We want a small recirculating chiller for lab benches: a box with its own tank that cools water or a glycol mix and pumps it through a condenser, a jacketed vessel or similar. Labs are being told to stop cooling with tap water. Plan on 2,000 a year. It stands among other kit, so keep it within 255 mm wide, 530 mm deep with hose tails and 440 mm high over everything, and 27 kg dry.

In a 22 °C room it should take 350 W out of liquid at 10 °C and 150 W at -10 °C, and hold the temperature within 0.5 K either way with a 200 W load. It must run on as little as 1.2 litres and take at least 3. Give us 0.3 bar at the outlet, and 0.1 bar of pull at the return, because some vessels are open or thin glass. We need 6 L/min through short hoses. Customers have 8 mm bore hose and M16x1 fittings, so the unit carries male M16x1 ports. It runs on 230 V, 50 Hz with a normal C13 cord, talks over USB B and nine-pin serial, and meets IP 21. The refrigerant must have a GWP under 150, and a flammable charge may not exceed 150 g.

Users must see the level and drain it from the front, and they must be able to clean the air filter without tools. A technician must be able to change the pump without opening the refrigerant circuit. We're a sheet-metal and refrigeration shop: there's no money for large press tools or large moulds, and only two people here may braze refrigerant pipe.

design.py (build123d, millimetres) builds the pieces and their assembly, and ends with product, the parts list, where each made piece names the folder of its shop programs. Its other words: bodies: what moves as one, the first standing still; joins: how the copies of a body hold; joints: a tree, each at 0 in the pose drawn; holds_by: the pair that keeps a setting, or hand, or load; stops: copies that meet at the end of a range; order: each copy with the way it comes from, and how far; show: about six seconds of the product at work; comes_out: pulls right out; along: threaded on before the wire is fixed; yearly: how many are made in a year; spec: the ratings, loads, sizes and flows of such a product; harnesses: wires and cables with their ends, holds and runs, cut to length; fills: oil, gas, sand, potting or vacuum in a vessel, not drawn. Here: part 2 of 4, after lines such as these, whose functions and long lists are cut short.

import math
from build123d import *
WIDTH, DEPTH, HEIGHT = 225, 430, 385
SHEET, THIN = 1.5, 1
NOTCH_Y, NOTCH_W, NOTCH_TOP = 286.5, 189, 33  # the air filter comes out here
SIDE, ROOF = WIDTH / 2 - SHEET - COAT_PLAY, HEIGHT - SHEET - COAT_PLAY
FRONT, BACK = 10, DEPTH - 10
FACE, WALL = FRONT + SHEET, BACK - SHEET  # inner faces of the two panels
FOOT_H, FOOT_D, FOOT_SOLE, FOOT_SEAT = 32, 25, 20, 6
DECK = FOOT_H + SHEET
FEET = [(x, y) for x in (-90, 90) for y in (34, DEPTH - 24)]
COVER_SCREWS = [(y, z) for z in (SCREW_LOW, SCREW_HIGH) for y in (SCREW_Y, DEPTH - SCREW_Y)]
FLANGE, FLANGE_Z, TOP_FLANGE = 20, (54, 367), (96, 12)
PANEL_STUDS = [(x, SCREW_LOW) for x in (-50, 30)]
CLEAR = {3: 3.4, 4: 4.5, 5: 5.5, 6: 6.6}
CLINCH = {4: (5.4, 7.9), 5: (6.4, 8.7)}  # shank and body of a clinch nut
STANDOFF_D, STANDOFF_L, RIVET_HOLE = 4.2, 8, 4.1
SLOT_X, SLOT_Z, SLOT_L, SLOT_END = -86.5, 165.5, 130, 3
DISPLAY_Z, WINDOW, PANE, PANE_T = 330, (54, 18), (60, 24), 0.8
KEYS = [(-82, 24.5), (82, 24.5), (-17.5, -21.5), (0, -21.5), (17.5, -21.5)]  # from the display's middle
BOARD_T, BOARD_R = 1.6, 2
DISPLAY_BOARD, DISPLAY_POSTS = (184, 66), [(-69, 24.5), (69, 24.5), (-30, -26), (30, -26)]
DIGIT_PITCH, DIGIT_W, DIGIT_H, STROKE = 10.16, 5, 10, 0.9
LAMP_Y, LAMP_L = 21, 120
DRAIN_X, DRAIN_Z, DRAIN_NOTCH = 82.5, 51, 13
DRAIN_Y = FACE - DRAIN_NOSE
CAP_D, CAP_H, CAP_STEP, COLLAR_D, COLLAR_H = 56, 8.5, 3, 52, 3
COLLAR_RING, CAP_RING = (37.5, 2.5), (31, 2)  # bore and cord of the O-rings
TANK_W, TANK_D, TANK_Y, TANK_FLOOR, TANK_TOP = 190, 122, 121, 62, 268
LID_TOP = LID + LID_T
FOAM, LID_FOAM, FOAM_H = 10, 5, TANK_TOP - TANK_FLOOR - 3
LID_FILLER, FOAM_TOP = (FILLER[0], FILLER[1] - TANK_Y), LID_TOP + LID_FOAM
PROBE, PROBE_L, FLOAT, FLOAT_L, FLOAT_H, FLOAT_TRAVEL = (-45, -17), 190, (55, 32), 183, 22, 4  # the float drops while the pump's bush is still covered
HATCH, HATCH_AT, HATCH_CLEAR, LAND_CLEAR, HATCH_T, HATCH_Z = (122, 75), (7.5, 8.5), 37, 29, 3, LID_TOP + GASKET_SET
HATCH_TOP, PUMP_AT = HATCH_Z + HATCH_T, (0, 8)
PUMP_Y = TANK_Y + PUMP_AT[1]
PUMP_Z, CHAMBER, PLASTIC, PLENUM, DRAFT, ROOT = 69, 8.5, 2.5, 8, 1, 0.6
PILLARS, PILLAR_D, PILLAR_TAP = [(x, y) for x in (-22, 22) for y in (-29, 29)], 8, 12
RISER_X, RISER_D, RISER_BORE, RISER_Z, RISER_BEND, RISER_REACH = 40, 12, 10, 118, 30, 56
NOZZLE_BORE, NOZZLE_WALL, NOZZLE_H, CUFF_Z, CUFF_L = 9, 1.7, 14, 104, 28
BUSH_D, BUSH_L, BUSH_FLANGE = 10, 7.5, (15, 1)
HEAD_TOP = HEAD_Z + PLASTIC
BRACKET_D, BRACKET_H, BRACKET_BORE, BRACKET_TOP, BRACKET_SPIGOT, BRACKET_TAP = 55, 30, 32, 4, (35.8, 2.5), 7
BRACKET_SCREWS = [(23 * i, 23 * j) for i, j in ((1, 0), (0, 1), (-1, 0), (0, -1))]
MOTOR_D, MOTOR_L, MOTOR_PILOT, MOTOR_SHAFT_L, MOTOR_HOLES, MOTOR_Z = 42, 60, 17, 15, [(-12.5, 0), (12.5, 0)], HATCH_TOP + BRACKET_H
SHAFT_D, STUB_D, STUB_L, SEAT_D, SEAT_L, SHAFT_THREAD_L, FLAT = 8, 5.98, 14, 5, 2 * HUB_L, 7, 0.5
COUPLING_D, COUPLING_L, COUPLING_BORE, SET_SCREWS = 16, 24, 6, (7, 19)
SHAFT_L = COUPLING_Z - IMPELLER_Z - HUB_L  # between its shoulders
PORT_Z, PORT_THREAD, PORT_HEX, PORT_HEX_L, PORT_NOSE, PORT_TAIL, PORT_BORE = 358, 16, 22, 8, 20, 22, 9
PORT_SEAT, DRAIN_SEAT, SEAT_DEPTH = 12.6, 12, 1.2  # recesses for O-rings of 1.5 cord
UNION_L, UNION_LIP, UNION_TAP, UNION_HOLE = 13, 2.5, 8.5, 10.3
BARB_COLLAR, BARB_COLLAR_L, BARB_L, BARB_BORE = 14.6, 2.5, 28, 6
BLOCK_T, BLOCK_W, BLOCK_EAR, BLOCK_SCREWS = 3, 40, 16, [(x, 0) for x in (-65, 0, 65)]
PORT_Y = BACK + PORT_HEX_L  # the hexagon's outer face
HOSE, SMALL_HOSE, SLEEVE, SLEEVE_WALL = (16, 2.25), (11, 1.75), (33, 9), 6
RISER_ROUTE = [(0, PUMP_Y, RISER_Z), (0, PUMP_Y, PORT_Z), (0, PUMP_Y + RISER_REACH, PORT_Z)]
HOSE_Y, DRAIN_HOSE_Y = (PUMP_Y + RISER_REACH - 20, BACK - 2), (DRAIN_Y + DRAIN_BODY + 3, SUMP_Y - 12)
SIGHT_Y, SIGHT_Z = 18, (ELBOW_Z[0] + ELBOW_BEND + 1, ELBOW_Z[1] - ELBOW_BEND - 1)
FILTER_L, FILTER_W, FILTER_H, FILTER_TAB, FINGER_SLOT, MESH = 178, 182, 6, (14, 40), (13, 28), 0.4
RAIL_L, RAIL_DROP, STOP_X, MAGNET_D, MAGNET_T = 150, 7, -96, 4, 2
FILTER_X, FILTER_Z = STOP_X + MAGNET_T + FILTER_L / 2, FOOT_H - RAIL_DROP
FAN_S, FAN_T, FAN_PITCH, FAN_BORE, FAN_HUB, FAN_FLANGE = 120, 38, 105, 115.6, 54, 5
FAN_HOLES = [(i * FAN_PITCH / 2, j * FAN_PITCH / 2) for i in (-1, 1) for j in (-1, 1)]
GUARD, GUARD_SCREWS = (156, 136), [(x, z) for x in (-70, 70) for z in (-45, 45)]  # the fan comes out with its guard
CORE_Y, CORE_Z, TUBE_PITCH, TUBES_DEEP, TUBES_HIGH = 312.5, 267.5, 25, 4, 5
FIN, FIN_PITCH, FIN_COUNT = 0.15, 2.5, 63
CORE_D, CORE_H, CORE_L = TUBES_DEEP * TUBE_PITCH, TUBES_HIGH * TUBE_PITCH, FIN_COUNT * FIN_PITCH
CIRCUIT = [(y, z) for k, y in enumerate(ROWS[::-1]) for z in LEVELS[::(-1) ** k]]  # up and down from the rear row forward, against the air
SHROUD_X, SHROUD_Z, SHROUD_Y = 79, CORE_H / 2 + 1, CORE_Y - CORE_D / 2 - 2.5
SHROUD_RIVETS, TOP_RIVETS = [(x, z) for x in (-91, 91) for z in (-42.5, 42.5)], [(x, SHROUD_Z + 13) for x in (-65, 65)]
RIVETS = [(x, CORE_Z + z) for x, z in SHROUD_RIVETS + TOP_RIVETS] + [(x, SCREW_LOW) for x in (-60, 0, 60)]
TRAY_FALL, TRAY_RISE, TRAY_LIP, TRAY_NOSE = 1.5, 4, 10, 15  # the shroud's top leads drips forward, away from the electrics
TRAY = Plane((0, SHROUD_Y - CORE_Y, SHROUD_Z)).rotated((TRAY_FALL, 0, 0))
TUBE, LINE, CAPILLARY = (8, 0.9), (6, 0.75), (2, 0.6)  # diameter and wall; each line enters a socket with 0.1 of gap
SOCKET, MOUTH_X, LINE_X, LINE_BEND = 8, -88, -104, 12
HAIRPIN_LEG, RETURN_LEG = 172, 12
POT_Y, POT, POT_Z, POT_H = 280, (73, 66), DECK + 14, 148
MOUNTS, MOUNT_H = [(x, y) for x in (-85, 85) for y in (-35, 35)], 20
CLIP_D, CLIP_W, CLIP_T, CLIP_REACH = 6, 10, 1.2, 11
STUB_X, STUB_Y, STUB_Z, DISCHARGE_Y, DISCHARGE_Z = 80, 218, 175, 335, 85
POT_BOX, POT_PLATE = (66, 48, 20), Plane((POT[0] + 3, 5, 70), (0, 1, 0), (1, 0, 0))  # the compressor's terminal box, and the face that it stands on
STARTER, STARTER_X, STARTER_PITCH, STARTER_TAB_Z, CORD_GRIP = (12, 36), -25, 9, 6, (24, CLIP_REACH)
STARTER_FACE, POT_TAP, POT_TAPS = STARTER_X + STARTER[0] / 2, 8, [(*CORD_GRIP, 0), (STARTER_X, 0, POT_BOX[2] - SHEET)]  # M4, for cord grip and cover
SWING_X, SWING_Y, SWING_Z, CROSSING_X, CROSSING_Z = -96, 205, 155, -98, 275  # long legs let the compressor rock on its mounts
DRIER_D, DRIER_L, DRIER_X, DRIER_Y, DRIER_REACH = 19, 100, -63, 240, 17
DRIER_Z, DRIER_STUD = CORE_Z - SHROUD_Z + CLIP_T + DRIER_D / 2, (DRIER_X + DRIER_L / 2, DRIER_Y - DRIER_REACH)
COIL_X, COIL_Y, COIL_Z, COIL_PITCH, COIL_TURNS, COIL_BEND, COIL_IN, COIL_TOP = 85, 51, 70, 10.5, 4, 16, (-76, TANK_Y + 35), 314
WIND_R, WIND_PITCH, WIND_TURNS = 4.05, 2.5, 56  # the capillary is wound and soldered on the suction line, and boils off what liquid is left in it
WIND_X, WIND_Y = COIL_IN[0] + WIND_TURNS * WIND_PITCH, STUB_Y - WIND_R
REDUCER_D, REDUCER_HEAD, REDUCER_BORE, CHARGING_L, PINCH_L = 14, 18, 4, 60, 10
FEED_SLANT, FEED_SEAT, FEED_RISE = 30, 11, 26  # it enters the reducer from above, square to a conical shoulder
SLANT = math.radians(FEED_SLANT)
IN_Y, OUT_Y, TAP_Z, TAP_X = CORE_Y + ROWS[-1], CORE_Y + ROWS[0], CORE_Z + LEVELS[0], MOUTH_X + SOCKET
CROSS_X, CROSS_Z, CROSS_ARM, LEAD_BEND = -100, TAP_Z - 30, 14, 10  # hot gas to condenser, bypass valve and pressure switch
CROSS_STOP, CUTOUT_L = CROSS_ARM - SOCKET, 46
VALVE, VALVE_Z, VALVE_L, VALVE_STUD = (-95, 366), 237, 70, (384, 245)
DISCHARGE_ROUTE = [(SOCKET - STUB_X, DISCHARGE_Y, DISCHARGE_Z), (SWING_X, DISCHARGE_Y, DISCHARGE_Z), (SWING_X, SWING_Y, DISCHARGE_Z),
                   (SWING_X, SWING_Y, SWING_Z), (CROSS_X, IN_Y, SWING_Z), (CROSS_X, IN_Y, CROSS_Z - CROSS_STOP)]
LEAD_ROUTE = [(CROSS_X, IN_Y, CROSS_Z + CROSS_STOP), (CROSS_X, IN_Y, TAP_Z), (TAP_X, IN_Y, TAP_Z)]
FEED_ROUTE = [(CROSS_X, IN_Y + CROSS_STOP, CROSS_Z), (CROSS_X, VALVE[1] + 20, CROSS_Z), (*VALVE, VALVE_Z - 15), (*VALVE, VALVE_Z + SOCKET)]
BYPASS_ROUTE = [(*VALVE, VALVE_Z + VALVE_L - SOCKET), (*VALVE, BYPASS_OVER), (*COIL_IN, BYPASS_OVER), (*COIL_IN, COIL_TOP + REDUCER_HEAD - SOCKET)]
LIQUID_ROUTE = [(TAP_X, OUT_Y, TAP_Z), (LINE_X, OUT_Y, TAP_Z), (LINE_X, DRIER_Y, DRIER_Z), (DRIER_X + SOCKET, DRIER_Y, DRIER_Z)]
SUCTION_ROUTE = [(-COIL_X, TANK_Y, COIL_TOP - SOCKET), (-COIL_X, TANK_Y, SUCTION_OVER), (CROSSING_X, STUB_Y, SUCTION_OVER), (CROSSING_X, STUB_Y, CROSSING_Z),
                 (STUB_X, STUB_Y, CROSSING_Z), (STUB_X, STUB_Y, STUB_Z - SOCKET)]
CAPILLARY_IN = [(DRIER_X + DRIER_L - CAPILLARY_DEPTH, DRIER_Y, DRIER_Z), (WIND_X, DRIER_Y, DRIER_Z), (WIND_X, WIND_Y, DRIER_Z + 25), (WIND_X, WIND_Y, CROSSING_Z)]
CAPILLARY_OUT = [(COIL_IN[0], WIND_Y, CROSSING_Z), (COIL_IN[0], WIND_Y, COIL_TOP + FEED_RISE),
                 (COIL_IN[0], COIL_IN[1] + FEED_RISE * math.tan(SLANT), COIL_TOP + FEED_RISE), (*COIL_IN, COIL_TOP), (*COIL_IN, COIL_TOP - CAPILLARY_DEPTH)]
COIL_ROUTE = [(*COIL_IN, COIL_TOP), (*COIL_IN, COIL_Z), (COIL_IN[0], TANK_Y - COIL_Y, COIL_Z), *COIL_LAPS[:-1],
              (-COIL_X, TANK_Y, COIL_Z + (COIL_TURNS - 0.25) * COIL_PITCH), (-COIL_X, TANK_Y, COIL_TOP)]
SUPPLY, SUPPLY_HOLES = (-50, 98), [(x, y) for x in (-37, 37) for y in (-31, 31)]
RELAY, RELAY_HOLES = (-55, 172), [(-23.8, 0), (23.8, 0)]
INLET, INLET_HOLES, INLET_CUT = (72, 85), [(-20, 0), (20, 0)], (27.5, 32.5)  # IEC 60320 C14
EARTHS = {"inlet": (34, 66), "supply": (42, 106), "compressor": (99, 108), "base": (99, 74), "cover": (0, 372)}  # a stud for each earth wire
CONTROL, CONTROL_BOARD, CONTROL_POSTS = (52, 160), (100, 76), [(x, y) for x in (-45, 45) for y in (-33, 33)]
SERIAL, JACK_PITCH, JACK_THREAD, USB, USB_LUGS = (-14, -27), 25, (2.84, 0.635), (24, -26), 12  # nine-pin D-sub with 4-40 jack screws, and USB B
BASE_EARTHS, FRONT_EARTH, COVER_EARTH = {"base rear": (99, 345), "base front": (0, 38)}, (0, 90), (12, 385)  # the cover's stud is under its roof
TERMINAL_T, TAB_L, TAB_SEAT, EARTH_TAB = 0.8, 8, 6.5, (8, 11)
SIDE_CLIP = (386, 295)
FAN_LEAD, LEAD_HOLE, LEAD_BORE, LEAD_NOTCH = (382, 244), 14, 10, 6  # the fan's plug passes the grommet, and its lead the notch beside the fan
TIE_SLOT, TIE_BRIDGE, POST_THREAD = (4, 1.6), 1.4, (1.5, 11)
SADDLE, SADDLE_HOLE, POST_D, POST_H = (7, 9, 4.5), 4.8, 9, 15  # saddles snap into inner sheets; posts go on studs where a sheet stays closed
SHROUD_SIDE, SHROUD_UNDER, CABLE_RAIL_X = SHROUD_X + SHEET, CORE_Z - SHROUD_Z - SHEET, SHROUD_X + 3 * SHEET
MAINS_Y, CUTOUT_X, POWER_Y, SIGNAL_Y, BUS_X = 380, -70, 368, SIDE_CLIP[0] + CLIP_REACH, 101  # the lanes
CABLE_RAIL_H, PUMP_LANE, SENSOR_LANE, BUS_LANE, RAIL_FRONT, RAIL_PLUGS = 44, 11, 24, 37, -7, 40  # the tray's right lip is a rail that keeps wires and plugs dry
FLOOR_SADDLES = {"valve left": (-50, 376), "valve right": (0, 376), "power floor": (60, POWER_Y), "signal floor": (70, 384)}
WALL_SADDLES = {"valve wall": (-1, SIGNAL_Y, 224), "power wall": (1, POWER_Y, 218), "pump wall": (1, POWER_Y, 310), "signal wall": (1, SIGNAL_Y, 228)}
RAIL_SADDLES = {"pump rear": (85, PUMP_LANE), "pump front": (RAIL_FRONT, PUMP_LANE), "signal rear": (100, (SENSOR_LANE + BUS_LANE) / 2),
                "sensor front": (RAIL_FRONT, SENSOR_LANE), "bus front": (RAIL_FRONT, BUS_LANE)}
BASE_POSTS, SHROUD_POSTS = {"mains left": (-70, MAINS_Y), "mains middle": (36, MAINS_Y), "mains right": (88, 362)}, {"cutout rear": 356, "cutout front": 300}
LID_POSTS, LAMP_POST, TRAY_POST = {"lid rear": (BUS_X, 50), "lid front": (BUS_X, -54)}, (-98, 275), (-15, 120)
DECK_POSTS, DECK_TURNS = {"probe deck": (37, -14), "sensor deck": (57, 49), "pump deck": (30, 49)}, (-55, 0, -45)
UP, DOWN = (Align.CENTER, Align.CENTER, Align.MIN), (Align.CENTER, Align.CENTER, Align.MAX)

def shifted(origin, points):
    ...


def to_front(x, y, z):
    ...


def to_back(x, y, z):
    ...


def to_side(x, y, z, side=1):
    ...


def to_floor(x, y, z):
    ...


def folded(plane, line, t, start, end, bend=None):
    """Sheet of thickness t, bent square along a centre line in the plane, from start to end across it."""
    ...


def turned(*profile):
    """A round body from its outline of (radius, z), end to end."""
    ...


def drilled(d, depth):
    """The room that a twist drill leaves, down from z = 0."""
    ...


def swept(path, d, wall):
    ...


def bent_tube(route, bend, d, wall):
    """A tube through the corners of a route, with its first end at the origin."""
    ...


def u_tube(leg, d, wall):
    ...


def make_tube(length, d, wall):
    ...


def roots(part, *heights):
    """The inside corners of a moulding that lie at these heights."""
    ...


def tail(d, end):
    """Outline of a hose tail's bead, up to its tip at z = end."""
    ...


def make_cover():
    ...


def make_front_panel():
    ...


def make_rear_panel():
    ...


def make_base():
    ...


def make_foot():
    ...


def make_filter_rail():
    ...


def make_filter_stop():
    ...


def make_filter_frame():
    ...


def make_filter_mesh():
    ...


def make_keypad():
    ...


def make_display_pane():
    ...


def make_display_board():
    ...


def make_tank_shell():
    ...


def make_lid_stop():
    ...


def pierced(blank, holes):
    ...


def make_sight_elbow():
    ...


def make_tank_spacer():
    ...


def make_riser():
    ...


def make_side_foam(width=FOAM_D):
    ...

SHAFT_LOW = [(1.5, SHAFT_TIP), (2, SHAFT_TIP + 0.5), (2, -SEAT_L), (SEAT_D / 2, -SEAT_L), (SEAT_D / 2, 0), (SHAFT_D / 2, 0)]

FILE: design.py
SHAFT_HIGH = [(SHAFT_D / 2, SHAFT_L), (STUB_D / 2, SHAFT_L), (STUB_D / 2, SHAFT_L + STUB_L - 0.5), (STUB_D / 2 - 0.5, SHAFT_L + STUB_L)]
SHAFT_FLATS = [(SEAT_D / 2 - FLAT, 0, -SEAT_L), (COUPLING_BORE / 2 - FLAT, SHAFT_L + 1, SHAFT_L + STUB_L)]  # height, wall, open end


def make_pump_shaft():
    with BuildPart() as shaft:
        add(turned(*SHAFT_LOW, *SHAFT_HIGH))
        for x, wall, end in SHAFT_FLATS:
            with Locations((x + SHAFT_D / 2, 0, (wall + end) / 2)):
                Box(SHAFT_D, SHAFT_D, abs(end - wall), mode=Mode.SUBTRACT)
    return shaft.part


def make_coupling():
    with BuildPart() as coupling:
        Cylinder(COUPLING_D / 2, COUPLING_L, align=UP)
        Hole(COUPLING_BORE / 2)
        with Locations(*[to_side(COUPLING_D / 2, 0, z) for z in SET_SCREWS]):
            Hole(2, COUPLING_D / 2)  # M4
    return coupling.part


PILLAR_L, PILLAR_DRILL = HATCH_Z - HEAD_TOP, (3.3, PILLAR_TAP + 2.5)


def make_pillar():
    with BuildPart() as pillar:
        Cylinder(PILLAR_D / 2, PILLAR_L, align=UP)
        with Locations((0, 0, PILLAR_L), to_floor(0, 0, 0)):
            add(drilled(*PILLAR_DRILL), mode=Mode.SUBTRACT)
            Hole(2, PILLAR_TAP)  # M4
    return pillar.part


BRACKET_PROFILE = [(BRACKET_SPIGOT[0] / 2, -BRACKET_SPIGOT[1]), (BRACKET_SPIGOT[0] / 2, 0), (BRACKET_D / 2, 0)]
BRACKET_DRILL = (2.5, BRACKET_TAP + 2)


def make_motor_bracket():
    with BuildPart() as bracket:
        add(turned(*BRACKET_PROFILE, (BRACKET_D / 2, BRACKET_H)))
        with Locations(to_floor(0, 0, -BRACKET_SPIGOT[1])):
            CounterBoreHole(MOTOR_PILOT / 2, BRACKET_BORE / 2, BRACKET_SPIGOT[1] + BRACKET_H - BRACKET_TOP)
        with Locations(*MOTOR_HOLES):
            Hole(CLEAR[3] / 2)
        with Locations(*[to_floor(x, y, 0) for x, y in BRACKET_SCREWS]):
            add(drilled(*BRACKET_DRILL), mode=Mode.SUBTRACT)
            Hole(1.5, BRACKET_TAP)  # M3
    return bracket.part


# ---------------------------------------------------------------- ports and hoses
PORT_OUT = [(PORT_THREAD / 2, 0), (PORT_THREAD / 2, PORT_NOSE - 0.7), (PORT_THREAD / 2 - 0.7, PORT_NOSE)]
PORT_IN = [(r, -z) for r, z in tail(RISER_D, PORT_HEX_L + PORT_TAIL)[::-1]] + [(RISER_D / 2, -PORT_HEX_L)]


def make_port():
    with BuildPart() as port:
        with BuildSketch():
            RegularPolygon(PORT_HEX / 2, 6, major_radius=False)
        extrude(amount=-PORT_HEX_L)
        add([turned(*PORT_OUT), turned(*PORT_IN)])  # M16 x 1, and the hose's tail
        with Locations((0, 0, PORT_NOSE)):
            CounterBoreHole(PORT_BORE / 2, PORT_SEAT / 2, SEAT_DEPTH)
    return port.part


def make_port_block():
    """Keeps the ports from turning, and their cold from the rear panel."""
    with BuildPart() as block:
        with BuildSketch():
            SlotCenterToCenter(2 * RISER_X, BLOCK_W)
            SlotCenterToCenter(2 * BLOCK_SCREWS[-1][0], BLOCK_EAR)
        extrude(amount=BLOCK_T)
        for wall, mode in ((BLOCK_T, Mode.ADD), (0, Mode.SUBTRACT)):
            with BuildSketch() as cups:
                with GridLocations(2 * RISER_X, 0, 2, 1):
                    RegularPolygon(PORT_HEX / 2 + 0.25 + wall, 6, major_radius=False)
                fillet(cups.vertices(), ROOT + wall)
            extrude(amount=PORT_HEX_L + wall, taper=DRAFT / 2, mode=mode)
        fillet(roots(block.part, BLOCK_T), ROOT)
    return pierced(block.part, [(PORT_THREAD + 0.3, [(-RISER_X, 0), (RISER_X, 0)]), (CLEAR[4], BLOCK_SCREWS)])


def make_union_nut():
    with BuildPart() as nut:
        with BuildSketch():
            RegularPolygon(PORT_HEX / 2, 6, major_radius=False)
        extrude(amount=-UNION_L)
        add(turned((PORT_HEX / 2 - 0.2, -UNION_L), (PORT_HEX / 2 + 2, 2.2 - UNION_L), (PORT_HEX / 2 + 2, -2.2), (PORT_HEX / 2 - 0.2, 0)), mode=Mode.INTERSECT)
        CounterBoreHole(UNION_HOLE / 2, PORT_THREAD / 2 - 0.5, UNION_L - UNION_LIP)
        Hole(PORT_THREAD / 2, UNION_TAP)  # M16 x 1
    return nut.part


BARB_PROFILE = [(BARB_COLLAR / 2, 0), (BARB_COLLAR / 2, BARB_COLLAR_L), (5, BARB_COLLAR_L), (5, 8), (4, 9),
                *[(r, BARB_L - 6 * k - z) for k in (2, 1, 0) for r, z in ((4, 5), (4.7, 4.2), (4.7, 3.7), (4, 0))]]  # for DN 8 hose


def make_hose_barb():
    with BuildPart() as barb:
        add(turned(*BARB_PROFILE))
        Hole(BARB_BORE / 2)
    return barb.part


def make_pump_hose():
    return make_tube(HOSE_Y[1] - HOSE_Y[0], *HOSE)


def make_riser_cuff():
    return make_tube(CUFF_L, *HOSE)


def make_sight_tube():
    return make_tube(SIGHT_Z[1] - SIGHT_Z[0], *SMALL_HOSE)


def make_drain_hose():
    return make_tube(DRAIN_HOSE_Y[1] - DRAIN_HOSE_Y[0], *SMALL_HOSE)


def make_hose_sleeve():
    return make_tube(BACK - HOSE_Y[0], *SLEEVE)


# ---------------------------------------------------------------- refrigerant circuit
def make_fin_pack():
    with BuildPart() as pack:
        with Locations(*[(0, 0, k * FIN_PITCH) for k in range(FIN_COUNT)]):
            Box(CORE_D, CORE_H, FIN, align=UP)
        with Locations(*CIRCUIT):
            Cylinder(TUBE[0] / 2 + FIN, CORE_L, align=UP)  # collars
            Hole(TUBE[0] / 2)
    return pack.part


def make_hairpin():
    return u_tube(HAIRPIN_LEG, *TUBE)


def make_return_bend():
    return u_tube(RETURN_LEG, *LINE)


def make_condenser_frame():
    x, z, y, top, notch = SHROUD_X + SHEET / 2, -SHROUD_Z - SHEET / 2, WALL - CORE_Y - SHEET / 2, SHROUD_Z + TRAY_RISE, 3.25
    with BuildPart() as frame:
        add(folded(Plane.XZ, [(-x, top), (-x, z), (x, z), (x, top)], SHEET, SHROUD_Y - CORE_Y, y - notch))
        with Locations((0, y, z)):  # the floor runs on to the rear panel, so that no air goes round the fins
            Box(2 * (x - notch), 2 * notch, SHEET, align=(Align.CENTER, Align.MAX, Align.CENTER))
        for side in (-1, 1):
            add(folded(Plane.XY, [(side * x, 0), (side * x, y), (side * (x + FLANGE), y)], SHEET, z + notch, top))
        split(bisect_by=TRAY, keep=Keep.BOTTOM)
        with BuildSketch(Plane.XY.offset(z)), Locations((DRIER_STUD[0], DRIER_STUD[1] - CORE_Y)):  # a tongue for the drier's clip
            SlotCenterPoint((0, DRIER_Y - DRIER_STUD[1] + 10), (0, 0), 24)
            Circle(2, mode=Mode.SUBTRACT)
        extrude(amount=SHEET / 2, both=True)
        with Locations(*[to_side(0, y, z) for y, z in CIRCUIT]):
            Hole(TUBE[0] / 2)
        for d, places in ((4, [(1, *SIDE_CLIP), (-1, *VALVE_STUD)]), (LEAD_HOLE, [(1, *FAN_LEAD)]), (SADDLE_HOLE, WALL_SADDLES.values())):
            with Locations(*[to_side(side * SHROUD_SIDE, y - CORE_Y, z - CORE_Z, side) for side, y, z in places]):
                Hole(d / 2, SHEET)
        for d, places in ((4, [(CUTOUT_X, y) for y in SHROUD_POSTS.values()]), (SADDLE_HOLE, FLOOR_SADDLES.values())):
            with Locations(*[(x, y - CORE_Y, -SHROUD_Z) for x, y in places]):
                Hole(d / 2, SHEET)
        with Locations(*[to_front(x, 0, z) for x, z in SHROUD_RIVETS]):
            Hole(RIVET_HOLE / 2)
    return frame.part


def make_shroud_top():
    x, y, front = SHROUD_X + 2.5 * SHEET, WALL - CORE_Y - SHEET / 2, TRAY.from_local_coords((0, 0, SHEET / 2))
    z = front.Z + (y - front.Y) * math.tan(math.radians(TRAY_FALL))
    lips = folded(Plane.XZ, [(-x, TRAY_LIP), (-x, SHEET / 2), (x, SHEET / 2), (x, CABLE_RAIL_H)], SHEET, -TRAY_NOSE, y - front.Y - 4)
    with BuildPart() as top:
        add(TRAY.location * lips)
        fillet(top.edges().filter_by(Axis.X).sort_by(Axis.Z)[-2:], 5)
        with Locations(*[TRAY.location * to_side(CABLE_RAIL_X, *at) for at in RAIL_SADDLES.values()]):
            Hole(SADDLE_HOLE / 2, SHEET)
        add(folded(Plane.YZ, [(front.Y, front.Z), (y, z), (y, TOP_RIVETS[0][1] + 7)], SHEET, -SHROUD_X, SHROUD_X))
        with Locations(TRAY.location * Pos(*TRAY_POST)):
            Hole(2)
        with Locations(*[to_front(x, 0, z) for x, z in TOP_RIVETS]):
            Hole(RIVET_HOLE / 2)
        with Locations(*[to_front(side * RISER_X, 0, PORT_Z - CORE_Z) for side in (-1, 1)]):
            Hole(SLEEVE[0] / 2)
    return top.part


def make_evaporator():
    return bent_tube(COIL_ROUTE, COIL_BEND, *TUBE)


def make_discharge_line():
    return bent_tube(DISCHARGE_ROUTE, LINE_BEND, *LINE)


def make_condenser_lead():
    return bent_tube(LEAD_ROUTE, LEAD_BEND, *LINE)


def make_valve_feed():
    return bent_tube(FEED_ROUTE, LINE_BEND, *LINE)


def make_bypass_line():
    return bent_tube(BYPASS_ROUTE, LINE_BEND, *LINE)


def make_liquid_line():
    return bent_tube(LIQUID_ROUTE, LINE_BEND, *LINE)


def make_suction_line():
    return bent_tube(SUCTION_ROUTE, LINE_BEND, *LINE)


def make_capillary():
    start = Vector(CAPILLARY_IN[0])
    winding = Plane(Vector(WIND_X, STUB_Y, CROSSING_Z) - start, (0, -1, 0), (-1, 0, 0))
    with BuildLine() as path:
        FilletPolyline(*[Vector(p) - start for p in CAPILLARY_IN], radius=LINE_BEND)
        turn = Helix(WIND_PITCH, WIND_PITCH, WIND_R, mode=Mode.PRIVATE)
        add([turn.moved(winding.location * Pos(Z=k * WIND_PITCH)) for k in range(WIND_TURNS)])
        FilletPolyline(*[Vector(p) - start for p in CAPILLARY_OUT], radius=LINE_BEND)
    return swept(path.wire(), *CAPILLARY)


REDUCER_SHOULDER = [(d / 2, (FEED_SEAT - d / 2 * math.sin(SLANT)) / math.cos(SLANT)) for d in (REDUCER_D, TUBE[0])]
REDUCER_PROFILE = [(LINE[0] / 2, -SOCKET), (LINE[0] / 2, 0), (REDUCER_D / 2, 0), *REDUCER_SHOULDER, (TUBE[0] / 2, REDUCER_HEAD)]


def make_reducer():
    with BuildPart() as reducer:
        add(turned(*REDUCER_PROFILE))
        with Locations((0, 0, REDUCER_HEAD)):
            Hole(REDUCER_BORE / 2)
            add(drilled(LINE[0] + 0.2, SOCKET), mode=Mode.SUBTRACT)  # for the bypass line
        with Locations(Rot(X=-FEED_SLANT) * Pos(Z=FEED_SEAT + 1)):
            Hole(CAPILLARY[0] / 2 + 0.1, FEED_SEAT + 1)
    return reducer.part


def make_charging_tube():
    (d, wall), flat = LINE, CHARGING_L - PINCH_L
    wide, neck = math.pi * (d - wall) / 2 + wall, flat - 1.2 * d
    with BuildPart() as tube:
        add(make_tube(neck, d, wall))
        for inset, mode in ((0, Mode.ADD), (wall - 0.02, Mode.SUBTRACT)):
            with BuildSketch(Plane.XY.offset(neck)):
                Circle(d / 2 - inset)
            with BuildSketch(Plane.XY.offset(flat)):
                Ellipse(wall - inset, wide / 2 - inset)
            loft(mode=mode)
        with BuildSketch(Plane.XY.offset(flat)):
            SlotOverall(wide, 2 * wall, rotation=90)  # pinched and brazed shut after charging
        extrude(amount=PINCH_L)
    return tube.part


# ---------------------------------------------------------------- bought units
def make_compressor():
    with BuildPart() as compressor:
        with BuildSketch(Plane.XY.offset(2)):
            RectangleRounded(2 * POT[0], 2 * POT[1], POT[1] - 1)
        extrude(amount=POT_H - 2)
        fillet(compressor.edges().group_by(Axis.Z)[-1], 50)
        fillet(compressor.edges().group_by(Axis.Z)[0], 25)
        with BuildSketch():  # feet on 170 x 70
            with GridLocations(0, 2 * MOUNTS[-1][1], 1, 2):
                SlotCenterToCenter(2 * MOUNTS[-1][0], 28)
            with Locations(*MOUNTS):
                Circle(8, mode=Mode.SUBTRACT)
        extrude(amount=3)
        with Locations(POT_PLATE):
            Box(*POT_BOX, align=DOWN)
            with Locations((STARTER_X, 0)):
                Box(*STARTER, POT_BOX[2] - SHEET, align=UP)  # starter and overload protector
            with Locations((STARTER_FACE + TAB_L / 2, 0, STARTER_TAB_Z)), GridLocations(0, STARTER_PITCH, 1, 3):
                Box(TAB_L, TERMINAL_T, 6.3)  # live, neutral, earth
            with Locations(*POT_TAPS):
                Cylinder(2, POT_TAP, align=DOWN, mode=Mode.SUBTRACT)
        y, z = STUB_Y - POT_Y, STUB_Z - POT_Z
        routes = [[(side * STUB_X, y, z), (side * STUB_X, y, z - 40), (side * 45, y + 30, z - 40)] for side in (-1, 1)]
        for route in routes:
            with Locations(route[0]):
                add(bent_tube(route, COIL_BEND, *TUBE))
        with Locations(to_side(-STUB_X, DISCHARGE_Y - POT_Y, DISCHARGE_Z - POT_Z)):
            add(make_tube(52, *TUBE))
    return compressor.part


def make_terminal_cover():
    length, width, height = POT_BOX
    with BuildPart() as cover:
        Box(length, width, height, align=UP)
        fillet(cover.edges().group_by(Axis.Z)[-1], 2)
        Box(length - 2 * SHEET, width - 2 * SHEET, height - SHEET, align=UP, mode=Mode.SUBTRACT)
        with BuildSketch(Plane.YZ):
            SlotCenterToCenter(CLIP_D + 2 * CLIP_T, CLIP_D + 2, rotation=90)  # the lead leaves here
        extrude(amount=length, mode=Mode.SUBTRACT)
        with Locations((STARTER_X, 0)):
            Hole(CLEAR[4] / 2)
    return cover.part


def make_grommet():
    with BuildPart() as grommet:
        add(turned((14, 0), (14, POT_Z - DECK), (8.1, POT_Z - DECK), (8.1, POT_Z - DECK + 3), (10, POT_Z - DECK + 3), (9, MOUNT_H + 0.5)))
        Hole(4.5)
    return grommet.part


def make_drier():
    inlet, outlet, body = LINE[0] / 2 + 0.1, CAPILLARY[0] / 2 + 0.1, DRIER_D / 2 - 0.7
    with BuildPart() as drier:
        for wall, mode in ((0.7, Mode.ADD), (0, Mode.SUBTRACT)):
            outline = [(inlet, 0), (inlet, 10), (body, 20), (body, DRIER_L - 22), (outlet, DRIER_L - 10), (outlet, DRIER_L)]
            add(turned(*[(r + wall, z) for r, z in outline]), mode=mode)
    return drier.part


def make_cross():
    with BuildPart() as cross:
        for r, mode in ((TUBE[0] / 2, Mode.ADD), (TUBE[0] / 2 - TUBE[1], Mode.SUBTRACT)):
            Sphere(r + 0.5, mode=mode)
            for angle in (0, 90):
                Cylinder(r, 2 * CROSS_ARM, rotation=(angle, 0, 0), mode=mode)
    return cross.part


def make_pressure_switch():
    with BuildPart() as switch:
        add(turned((LINE[0] / 2, 0), (LINE[0] / 2, 14), (9, 14), (9, CUTOUT_L - 6)))
        Hole(LINE[0] / 2 - LINE[1], 16)
        with Locations((0, 0, CUTOUT_L)), GridLocations(8, 0, 2, 1):
            Box(0.8, 4.8, 6, align=DOWN)
    return switch.part


def make_bypass_valve():
    wall, y, z = -SHROUD_X - SHEET - VALVE[0], VALVE_STUD[0] - VALVE[1], VALVE_STUD[1] - VALVE_Z
    with BuildPart() as valve:
        Cylinder(TUBE[0] / 2, VALVE_L, align=UP)
        with Locations((0, 0, VALVE_L / 2)):
            Box(18, 18, 24)
            with Locations((0, 20)):
                Box(26, 24, 30)  # coil
        with BuildSketch(Plane.YZ.offset(wall)), Locations((y, z)):  # foot
            SlotCenterPoint((0, 12), (0, 0), 14)
            Circle(CLEAR[4] / 2, mode=Mode.SUBTRACT)
        extrude(amount=-2 * CLIP_T)
        with Locations((0, 0, VALVE_L), to_floor(0, 0, 0)):
            Hole(TUBE[0] / 2 - TUBE[1], VALVE_L / 2 - 2)  # shut at rest
    return valve.part

def make_bush():
    with BuildPart() as bush:
        add(turned((BUSH_D / 2, 0), (BUSH_D / 2, BUSH_L - BUSH_FLANGE[1]), (BUSH_FLANGE[0] / 2, BUSH_L - BUSH_FLANGE[1]), (BUSH_FLANGE[0] / 2, BUSH_L)))
        Hole(SHAFT_D / 2 + 0.03)
    return bush.part


def make_riser_sleeve():
    route = [(0, PUMP_Y, HATCH_TOP + LID_FOAM), RISER_ROUTE[1], (0, HOSE_Y[0], PORT_Z)]
    return bent_tube(route, RISER_BEND, RISER_D + 2 * SLEEVE_WALL, SLEEVE_WALL)


def make_inlet_sleeve():
    """As stretched over the reducer."""
    with BuildPart() as sleeve:
        add(make_tube(COIL_TOP + REDUCER_HEAD - FOAM_TOP, TUBE[0] + 2 * SLEEVE_WALL, SLEEVE_WALL))
        with Locations((0, 0, COIL_TOP - FOAM_TOP)):
            add(turned(*REDUCER_PROFILE), mode=Mode.SUBTRACT)
            Cylinder(CAPILLARY[0] / 2, FEED_RISE, rotation=(-FEED_SLANT, 0, 0), align=UP, mode=Mode.SUBTRACT)
    return sleeve.part


def make_suction_sleeve():
    """As stretched over the coil's leg and the capillary's winding."""
    route = [(-COIL_X, TANK_Y, FOAM_TOP), *SUCTION_ROUTE[1:-1], (STUB_X, STUB_Y, STUB_Z + 4)]
    with BuildPart() as sleeve:
        with Locations(route[0]):
            add(bent_tube(route, LINE_BEND, LINE[0] + 2 * SLEEVE_WALL, SLEEVE_WALL))
            Cylinder(TUBE[0] / 2, COIL_TOP - FOAM_TOP, align=UP, mode=Mode.SUBTRACT)
        with Locations(to_side((WIND_X + COIL_IN[0]) / 2, STUB_Y, CROSSING_Z)):
            Cylinder(WIND_R + 1.3, WIND_X - COIL_IN[0] + 4, mode=Mode.SUBTRACT)
        with Locations(to_floor(*CAPILLARY_IN[-1]), Location(CAPILLARY_OUT[0])):
            Cylinder(1.1, 2 * SLEEVE_WALL, align=UP, mode=Mode.SUBTRACT)
    return sleeve.part


def make_fan_frame():
    with BuildPart() as frame:
        with BuildSketch(Plane.XY, Plane.XY.offset(FAN_T - FAN_FLANGE)):
            RectangleRounded(FAN_S, FAN_S, 6)
        extrude(amount=FAN_FLANGE)
        Cylinder(FAN_S / 2 - 0.2, FAN_T, align=UP)
        Hole(FAN_BORE / 2)
        Cylinder(FAN_HUB / 2, 4.5, align=UP)
        with PolarLocations(0, 2):
            Box(FAN_BORE + 1, 4.6, 4.5, align=UP)
            Box(4.6, FAN_BORE + 1, 4.5, align=UP)
        with Locations(*FAN_HOLES):
            Hole(2.15)
    return frame.part


def make_fan_rotor():
    low, high, tip = 5, FAN_T - 0.5, FAN_BORE / 2 - 1.5
    with BuildPart() as blade:
        for r, lean in ((FAN_HUB / 2 - 6, 48), (tip + 2, 32)):
            with BuildSketch(Plane((r, 0, (low + high) / 2), (0, math.cos(math.radians(lean)), math.sin(math.radians(lean))), (1, 0, 0))):
                Rectangle(28 / math.sin(math.radians(lean)), 1.6)
        loft()
        Cylinder(tip, FAN_T, align=UP, mode=Mode.INTERSECT)
    with BuildPart() as rotor:
        with Locations((0, 0, low)):
            Cylinder(FAN_HUB / 2, high - low, align=UP)
        with PolarLocations(0, 5):
            add(blade.part)
    return rotor.part


def make_motor():
    with BuildPart() as motor:
        Cylinder(MOTOR_D / 2, MOTOR_L, align=UP)
        chamfer(motor.edges().filter_by(GeomType.CIRCLE), 1)
        Cylinder(MOTOR_PILOT / 2 - 0.015, 2, align=DOWN)
        with Locations(to_floor(0, 0, 0)):
            Hole(COUPLING_BORE / 2 + 0.02, 20)
            with Locations(*MOTOR_HOLES):
                Hole(1.5, 6)  # M3
    return motor.part


def make_motor_shaft():
    with BuildPart() as shaft:
        add(turned((STUB_D / 2, -MOTOR_SHAFT_L), (STUB_D / 2, 19.9)))
        with Locations((COUPLING_BORE / 2 - FLAT, 0, -4)):
            Box(2, 6, MOTOR_SHAFT_L - 4, align=(Align.MIN, Align.CENTER, Align.MAX), mode=Mode.SUBTRACT)
    return shaft.part


def make_probe():
    with BuildPart() as probe:
        add(turned((2, -PROBE_L), (2, -10), (4, -10), (4, 0), (3, 0), (3, 25)))  # M8 x 1
        with BuildSketch():
            RegularPolygon(6.5, 6, major_radius=False)
        extrude(amount=5)
    return probe.part


def make_float_stem():
    stop = FLOAT_H + FLOAT_TRAVEL - FLOAT_L
    with BuildPart() as stem:
        add(turned((6, -FLOAT_L - 2), (6, -FLOAT_L), (4, -FLOAT_L), (4, stop), (6, stop), (6, stop + 2), (4, stop + 2), (4, 12)))  # M8 x 1
        with BuildSketch():
            RegularPolygon(6.5, 6, major_radius=False)
        extrude(amount=-5)
    return stem.part


def make_supply():
    with BuildPart() as supply:
        Box(99, 82, 1.5, align=UP)
        with Locations((-8.5, 0)):
            Box(82, 82, 30, align=UP)
        with Locations((40, -14.25)):
            Box(15, 49, 17, align=UP)
            with GridLocations(0, 9.5, 1, 6):
                Box(15, 1.5, 25, align=UP)
            with GridLocations(0, 9.5, 1, 5):
                Cylinder(3.3, 19.5, align=UP)  # L, N, earth, minus, plus
        with Locations(*[to_floor(x, y, 0) for x, y in SUPPLY_HOLES]):
            Hole(1.5, 3)
    return supply.part


RELAY_POLES = [(x, y) for x in (-24.3, 24.3) for y in (-12.7, 12.7)]  # mains, then control


def make_relay():
    with BuildPart() as relay:
        Box(60, 45, 23, align=UP)
        with Locations(*[(x * 1.1, y, 14) for x, y in RELAY_POLES]):
            Box(17, 11, 10, align=UP, mode=Mode.SUBTRACT)
        with Locations(*[(x, y, 14) for x, y in RELAY_POLES]):
            Cylinder(3.5, 3.5, align=UP)
        with Locations(*[(x * 1.2, y, 3) for x, y in RELAY_HOLES]):
            Box(20, 10, 20, align=UP, mode=Mode.SUBTRACT)
        with Locations(*RELAY_HOLES):
            Hole(CLEAR[4] / 2)
    return relay.part


INLET_PINS = [(-7, -8), (7, -8), (0, -4)]  # live, neutral, earth
INLET_TABS = [(-4, 12), (4, 12), INLET_PINS[2]]  # live behind the fuse, neutral, earth


def make_inlet():
    with BuildPart() as inlet:
        with BuildSketch():
            RectangleRounded(31, 36.5, 2)
            SlotOverall(50, 10)
        extrude(amount=3)
        with BuildSketch():
            RectangleRounded(INLET_CUT[0] - 0.4, INLET_CUT[1] - 0.4, 2.3)
        extrude(amount=-24)
        with BuildSketch(Plane.XY.offset(3)):
            with Locations((0, -6)):
                Polygon((-12.3, -8.3), (12.3, -8.3), (12.3, 3.3), (7.3, 8.3), (-7.3, 8.3), (-12.3, 3.3), align=None)
        extrude(amount=-16.5, mode=Mode.SUBTRACT)
        with Locations(*[(x, y, -14) for x, y in INLET_PINS]):
            Box(2, 4, 15.5, align=UP)
        with Locations(*[(x, y, -24) for x, y in INLET_TABS]):
            Box(0.8, 4.8, 8, align=DOWN)
        with Locations((0, 9, 3)):
            Box(23, 7, 1)  # fuse drawer
        with Locations(*[(x, y, 3) for x, y in INLET_HOLES]):
            CounterSinkHole(CLEAR[3] / 2, 3.36, counter_sink_angle=90)
    return inlet.part


def make_serial_socket():
    flange = STANDOFF_L - SHEET  # it lies against the rear panel
    with BuildPart() as socket:
        Box(30.8, 12.5, flange, align=UP)
        with BuildSketch(Plane.XY.offset(flange)) as shell:
            Trapezoid(17, 7.9, 80)
            fillet(shell.vertices(), 2)
        extrude(amount=6)
        with Locations(*[((k - 4) * 1.385, 1.42 if k % 2 else -1.42, flange + 6) for k in range(9)]):
            Hole(0.55, 5)
        with GridLocations(JACK_PITCH, 0, 2, 1):
            Hole(JACK_THREAD[0] / 2)
    return socket.part


def make_jack_screw():
    with BuildPart() as screw:
        add(make_nut(JACK_THREAD[0], 4.75, 4.8))
        add(turned((JACK_THREAD[0] / 2, -6), (JACK_THREAD[0] / 2, 0.8)))
    return screw.part


def make_usb_socket():
    with BuildPart() as socket:
        Box(12, 11, 16, align=UP)
        with BuildSketch(Plane.XY.offset(16)):
            Rectangle(8.45, 7.8)
            Rectangle(5.6, 3.2, mode=Mode.SUBTRACT)
        extrude(amount=-9, mode=Mode.SUBTRACT)
    return socket.part


def make_block(length, width, height):
    with BuildPart() as block:
        Box(length, width, height, align=UP)
    return block.part


def make_disc(d, height):
    return turned((d / 2, 0), (d / 2, height))


def make_digits():
    slant = math.tan(math.radians(8))
    with BuildPart() as digits:
        with BuildSketch():
            with GridLocations(DIGIT_PITCH, 0, 4, 1):
                with Locations(*[(y * slant, y) for y in (-DIGIT_H / 2, 0, DIGIT_H / 2)]):
                    Rectangle(DIGIT_W - 1.4, STROKE)
                with Locations(*[(x + y * slant, y) for x in (-DIGIT_W / 2, DIGIT_W / 2) for y in (-DIGIT_H / 4, DIGIT_H / 4)]):
                    Rectangle(STROKE, DIGIT_H / 2 - 1, rotation=-8)
                with Locations((DIGIT_W * 0.7, -DIGIT_H / 2)):
                    Rectangle(STROKE, STROKE)
        extrude(amount=0.2)
    return digits.part


def make_key_switch():
    with BuildPart() as switch:
        Box(6, 6, 3.5, align=UP)
        with Locations((0, 0, 3.5)):
            Hole(1.85, 1.3)
    return switch.part


def make_earth_tab():
    (reach, height), z = EARTH_TAB, TERMINAL_T / 2
    with BuildPart() as tab:
        add(folded(Plane.XZ, [(0, z), (reach, z), (reach, height)], TERMINAL_T, -3.15, 3.15))
        Cylinder(4.5, TERMINAL_T, align=UP)
        Hole(2.15)
    return tab.part


def tie_mount(body, height):
    """The body with a tunnel for a cable tie under its top; the bundle runs along y."""
    with BuildPart() as mount:
        add(body)
        with Locations((0, 0, height - TIE_BRIDGE)):
            Box(2 * POST_D, *TIE_SLOT, align=DOWN, mode=Mode.SUBTRACT)
    return mount.part


def make_tie_saddle():
    r = SADDLE_HOLE / 2 - 0.05
    with BuildPart() as saddle:
        Box(*SADDLE, align=UP)
        add(turned((r - 0.8, -SHEET - 3), (r + 0.5, -SHEET - 0.5), (r + 0.5, -SHEET), (r, -SHEET), (r, 0)))
        Box(1.6, SADDLE[1], SHEET + 3, align=DOWN, mode=Mode.SUBTRACT)  # the arrowhead's halves spring together
    return tie_mount(saddle.part, SADDLE[2])


def make_tie_post():
    with BuildPart() as post:
        Cylinder(POST_D / 2, POST_H, align=UP)
        with Locations(to_floor(0, 0, 0)):
            CounterBoreHole(2, 3, *POST_THREAD)
    return tie_mount(post.part, POST_H)


def make_p_clip(d, reach):
    r = d / 2 + CLIP_T
    with BuildPart() as clip:
        with BuildSketch(Plane.XZ):
            Rectangle(reach + CLIP_W / 2, 2 * CLIP_T, align=(Align.MIN, Align.MIN))  # both legs, screwed together
            with Locations((0, r)):
                Circle(r)
                Circle(d / 2, mode=Mode.SUBTRACT)
        extrude(amount=CLIP_W / 2, both=True)
        with Locations((reach, 0)):
            Hole(2.2)
    return clip.part


def make_lead_grommet():
    r, lip = LEAD_HOLE / 2, 2
    with BuildPart() as grommet:
        add(turned((r + lip, -SHEET - lip), (r + lip, -SHEET), (r, -SHEET), (r, 0), (r + lip, 0), (r + lip, lip)))
        Hole(LEAD_BORE / 2)
    return grommet.part


def make_ear_clip(hose):
    r = hose / 2 - 0.3  # as squeezed into the hose
    with BuildPart() as clip:
        Cylinder(r + 0.6, 6)
        with Locations((r + 1, 0)):
            Box(3.5, 5, 6)
        Hole(r)
    return clip.part


def make_o_ring(bore, cord):
    with BuildPart() as ring:
        Torus((bore + cord) / 2, cord / 2)
    return ring.part


def make_screw(d, length, head, height, crown, key):
    """A screw with a hexagon socket; its head narrows to the crown."""
    with BuildPart() as screw:
        with BuildSketch(Plane.XZ):
            with BuildLine():
                Polyline((crown / 2, height), (0, height), (0, -length), (0.39 * d, -length), (d / 2, 0.12 * d - length), (d / 2, 0), (head / 2, 0),
                         rim := (head / 2, height - 0.95 * (head - crown) / 2))
                RadiusArc(rim, (crown / 2, height), -0.8 * (head - crown))
            make_face()
        revolve(axis=Axis.Z)
        with BuildSketch(Plane.XY.offset(height)):
            RegularPolygon(key / 2, 6, major_radius=False)
        extrude(amount=-0.6 * height, mode=Mode.SUBTRACT)
    return screw.part


def make_keyed(key, *profile):
    """A countersunk or set screw, its hexagon socket at z = 0."""
    with BuildPart() as screw:
        add(turned(*profile))
        with BuildSketch():
            RegularPolygon(key / 2, 6, major_radius=False)
        extrude(amount=-1.5, mode=Mode.SUBTRACT)
    return screw.part


def make_nut(d, flats, height, collar=0, flange=0):
    with BuildPart() as nut:
        with BuildSketch():
            RegularPolygon(flats / 2, 6, major_radius=False)
        extrude(amount=height)
        if collar:
            Cylinder(0.47 * flats, height + collar, align=UP)
        if flange:
            add(turned((flange / 2, 0), (flange / 2, 0.8), (flats / 2 - 0.1, 1.4)))
        Hole(d / 2)
    return nut.part


def make_clinch_nut(d):
    shank, body = CLINCH[d]
    with BuildPart() as nut:
        add(turned((shank / 2, -0.9), (shank / 2, 0), (body / 2, 0), (body / 2, 2)))
        Hole(d / 2)
    return nut.part


def make_stud(d, length, flange=None):
    foot = [(flange / 2, 0), (flange / 2, 1), (d / 2, 1)] if flange else [(d / 2, 0)]
    return turned(*foot, (d / 2, length - 0.1 * d), (0.4 * d, length))


def make_rivet():
    grip = 2 * SHEET
    return turned((2.1, -grip - 4), (2.9, -grip - 1.5), (2.9, -grip), (2, -grip), (2, 0), (4.2, 0), (4.2, 0.6), (1.5, 1.5))


# ---------------------------------------------------------------- places
def in_tank(x, y, z):
    return Location((x, TANK_Y + y, z))


def in_pump(x, y, z):
    return Location((x, PUMP_Y + y, z))


def across(a, b, x, way):
    """A U-tube's place between two holes of the condenser."""
    return Location(Plane((x, CORE_Y + (a[0] + b[0]) / 2, CORE_Z + (a[1] + b[1]) / 2), (0, b[0] - a[0], b[1] - a[1]), (way, 0, 0)))


AT_KEYPAD = to_front(0, FRONT, DISPLAY_Z)
AT_DISPLAY = to_front(0, FRONT + STANDOFF_L, DISPLAY_Z)  # the board's front face
AT_CONTROL = to_front(CONTROL[0], BACK - STANDOFF_L, CONTROL[1])
AT_SUPPLY, AT_RELAY = (to_front(x, WALL, z) for x, z in (SUPPLY, RELAY))
AT_INLET = to_back(INLET[0], BACK, INLET[1]) * Rot(Z=180)
AT_FAN, AT_BLOCK = to_front(0, BACK, CORE_Z), to_back(0, BACK, PORT_Z)
AT_CUTOUT = to_front(CROSS_X, IN_Y - CROSS_STOP, CROSS_Z)
AT_DRAIN = to_back(DRAIN_X, DRAIN_Y, DRAIN_Z) * Rot(Z=30)
AT_LAMP = to_side(SHEET - SIDE, LAMP_Y, SLOT_Z)
AT_PORTS = [to_back(x, PORT_Y, PORT_Z) for x in (RISER_X, -RISER_X)]  # outlet, return
AT_BOX, AT_TRAY = Pos(0, POT_Y, POT_Z) * POT_PLATE.location, Pos(0, CORE_Y, CORE_Z) * TRAY.location
AT_PRESSED_EARTHS = {name: to_front(x, WALL, z) for name, (x, z) in EARTHS.items()} | {name: Location((*at, DECK)) for name, at in BASE_EARTHS.items()}
AT_WELDED_EARTHS = {"front": to_back(FRONT_EARTH[0], FACE, FRONT_EARTH[1]), "roof": to_floor(*COVER_EARTH, HEIGHT - SHEET) * Rot(Z=-90)}
AT_EARTHS = AT_PRESSED_EARTHS | {name: place * Pos(Z=1) for name, place in AT_WELDED_EARTHS.items()}  # a weld stud's terminal lies on its flange
AT_SADDLES = ({name: to_floor(*at, SHROUD_UNDER) * Rot(Z=90) for name, at in FLOOR_SADDLES.items()}
              | {name: to_side(side * SHROUD_SIDE, y, z, side) * Rot(Z=90) for name, (side, y, z) in WALL_SADDLES.items()}
              | {name: AT_TRAY * to_side(CABLE_RAIL_X, *at) for name, at in RAIL_SADDLES.items()})
AT_PRESSED_POSTS = ({name: Location((x, y, DECK), (0, 0, 90 if y == MAINS_Y else 0)) for name, (x, y) in BASE_POSTS.items()}
                    | {name: to_floor(CUTOUT_X, y, SHROUD_UNDER) for name, y in SHROUD_POSTS.items()} | {"cover tray": AT_TRAY * Pos(*TRAY_POST, SHEET)})
AT_TANK_POSTS = ({name: in_tank(*at, LID_TOP) for name, at in LID_POSTS.items()}
                 | {name: in_tank(*at, HATCH_TOP) * Rot(Z=turn) for (name, at), turn in zip(DECK_POSTS.items(), DECK_TURNS)})
AT_POSTS = AT_PRESSED_POSTS | AT_TANK_POSTS | {"lamp panel": to_back(LAMP_POST[0], FACE, LAMP_POST[1])}
AT_SIDE_CLIP, AT_CORD_GRIP = to_side(SHROUD_SIDE, *SIDE_CLIP) * Rot(Z=-90), AT_BOX * Location(CORD_GRIP, 90)
AT_DRIER_CLIP = Location((*DRIER_STUD, CORE_Z - SHROUD_Z), (0, 0, -90))
AT_CLIP_STUDS = [AT_SIDE_CLIP, AT_DRIER_CLIP, to_side(-SHROUD_SIDE, *VALVE_STUD, -1)]
AT_MOUNTS = [Location((x, POT_Y + y, DECK)) for x, y in MOUNTS]
CAP_Z = HEIGHT + COLLAR_H

if __name__ == "__main__":
    button_m4, deck_screw, fan_screw = (make_screw(4, n, 7.6, 2.2, 3.6, 2.5) for n in (8, 12, 16))
    button_m3_long, button_m3, button_m3_short = (make_screw(3, n, 5.7, 1.65, 2.8, 2) for n in (8, 6, 4))
    foot_screw, pump_screw = make_screw(5, 12, 8.5, 5, 7.7, 4), make_screw(4, 40, 7, 4, 6.3, 3)
    inlet_screw = make_keyed(2, (1.5, -10), (1.5, -1.86), (3.36, 0))
    set_screw = make_keyed(2, (1.5, -5), (2, -4.5), (2, 0))
    lock_m3, lock_m4, lock_m6 = make_nut(3, 5.5, 2.4, 1.6), make_nut(4, 7, 3.2, 1.8), make_nut(6, 10, 5.2, 1.8)
    flange_m4, sensor_nut, port_nut = make_nut(4, 7, 4.6, flange=10), make_nut(8, 13, 4), make_nut(PORT_THREAD, 24, 8)
    washer_m4, washer_m5, penny_washer = make_tube(0.8, 9, 2.35), make_tube(1, 10, 2.35), make_tube(1.5, 20, 6.8)
    clinch_m4, clinch_m5, standoff, rivet = make_clinch_nut(4), make_clinch_nut(5), make_tube(STANDOFF_L, STANDOFF_D, 0.6), make_rivet()
    mount_stud, pressed_stud, weld_stud, tank_stud = make_stud(6, 35), make_stud(4, 12), make_stud(4, 10, 5.5), make_stud(6, 40, 7.5)
    foot, rail, elbow, spacer, side_foam = make_foot(), make_filter_rail(), make_sight_elbow(), make_tank_spacer(), make_side_foam()
    riser, pillar, hairpin, return_bend = make_riser(), make_pillar(), make_hairpin(), make_return_bend()
    port, union, barb, face_ring = make_port(), make_union_nut(), make_hose_barb(), make_o_ring(9, 1.5)
    hose, sleeve, large_clip, small_clip = make_pump_hose(), make_hose_sleeve(), make_ear_clip(HOSE[0]), make_ear_clip(SMALL_HOSE[0])
    grommet, mount_sleeve = make_grommet(), make_tube(MOUNT_H, 9, 1.3)
    cable_clip, tie_saddle, tie_post = make_p_clip(CLIP_D, CLIP_REACH), make_tie_saddle(), make_tie_post()
    lid_stop, collar_ring, cuff, riser_sleeve, jack_screw = make_lid_stop(), make_o_ring(*COLLAR_RING), make_riser_cuff(), make_riser_sleeve(), make_jack_screw()
    key_switch, key_button = make_key_switch(), turned((1.75, 2.7), (1.75, 8))
    panel_nuts = [to_side(s * (SIDE - SHEET), y, z, -s) for s in (-1, 1) for y, z in COVER_SCREWS]
    panel_nuts += [to_back(x, BACK, z) for x, z in shifted(RELAY, RELAY_HOLES)]
    panel_nuts += [to_front(x, WALL, z) for x, z in shifted((0, CORE_Z), GUARD_SCREWS) + shifted((0, PORT_Z), BLOCK_SCREWS)]

    assembly = Compound(children=[
        Location((0, 0, 0)) * make_base(),  # Base-1
        Location((0, 0, 0)) * make_cover(),  # Cover-1
        Location((0, 0, 0)) * make_front_panel(),  # Front panel-1
        Location((0, 0, 0)) * make_rear_panel(),  # Rear panel-1
        *[to_side(s * WIDTH / 2, y, z, s) * button_m4 for s in (-1, 1) for y, z in COVER_SCREWS],  # Cover screw
        *[place * clinch_m4 for place in panel_nuts],  # Clinch nut M4
        *[to_back(x, BACK, z) * rivet for x, z in RIVETS],  # Rivet
        *[to_back(x, FACE, z) * weld_stud for x, z in PANEL_STUDS],  # Panel stud
        *[to_back(x, FACE + SHEET, z) * flange_m4 for x, z in PANEL_STUDS],  # Panel nut
        *[to_floor(x, y, FOOT_H) * foot for x, y in FEET],  # Foot
        *[to_floor(x, y, FOOT_H - FOOT_SEAT) * washer_m5 for x, y in FEET],  # Foot washer
        *[to_floor(x, y, FOOT_H - FOOT_SEAT - 1) * foot_screw for x, y in FEET],  # Foot screw
        *[Location((x, y, DECK)) * clinch_m5 for x, y in FEET],  # Clinch nut M5
        *[Location((0, NOTCH_Y, FOOT_H), (0, 0, turn)) * rail for turn in (0, 180)],  # Filter rail
        Location((STOP_X, NOTCH_Y, FOOT_H)) * make_filter_stop(),  # Filter stop-1
        Location((FILTER_X, NOTCH_Y, FILTER_Z)) * make_filter_frame(),  # Filter frame-1
        Location((FILTER_X, NOTCH_Y, FILTER_Z + THIN)) * make_filter_mesh(),  # Filter mesh-1
        to_side(STOP_X, NOTCH_Y, FILTER_Z + FILTER_H - MAGNET_D / 2) * make_disc(MAGNET_D, MAGNET_T),  # Filter magnet-1

        AT_KEYPAD * make_keypad(),  # Keypad-1
        AT_KEYPAD * Pos(Z=-PANE_T) * make_display_pane(),  # Display pane-1
        AT_DISPLAY * Pos(Z=-BOARD_T) * make_display_board(),  # Display board-1
        AT_DISPLAY * make_block(40.2, 12.8, 6.8),  # Display body-1
        AT_DISPLAY * Pos(Z=6.8) * make_digits(),  # LED digits-1
        *[AT_DISPLAY * Pos(x, y) * key_switch for x, y in KEYS],  # Key switch
        *[AT_DISPLAY * Pos(x, y) * key_button for x, y in KEYS],  # Key button
        *[AT_DISPLAY * Pos(x, y) * standoff for x, y in DISPLAY_POSTS],  # Standoff
        *[AT_DISPLAY * to_floor(x, y, -BOARD_T) * button_m3 for x, y in DISPLAY_POSTS],  # Board screw
        AT_LAMP * make_block(LAMP_L, 8, 2.5),  # Level lamp-1

        in_tank(0, 0, TANK_FLOOR) * make_tank_shell(),  # Tank shell-1
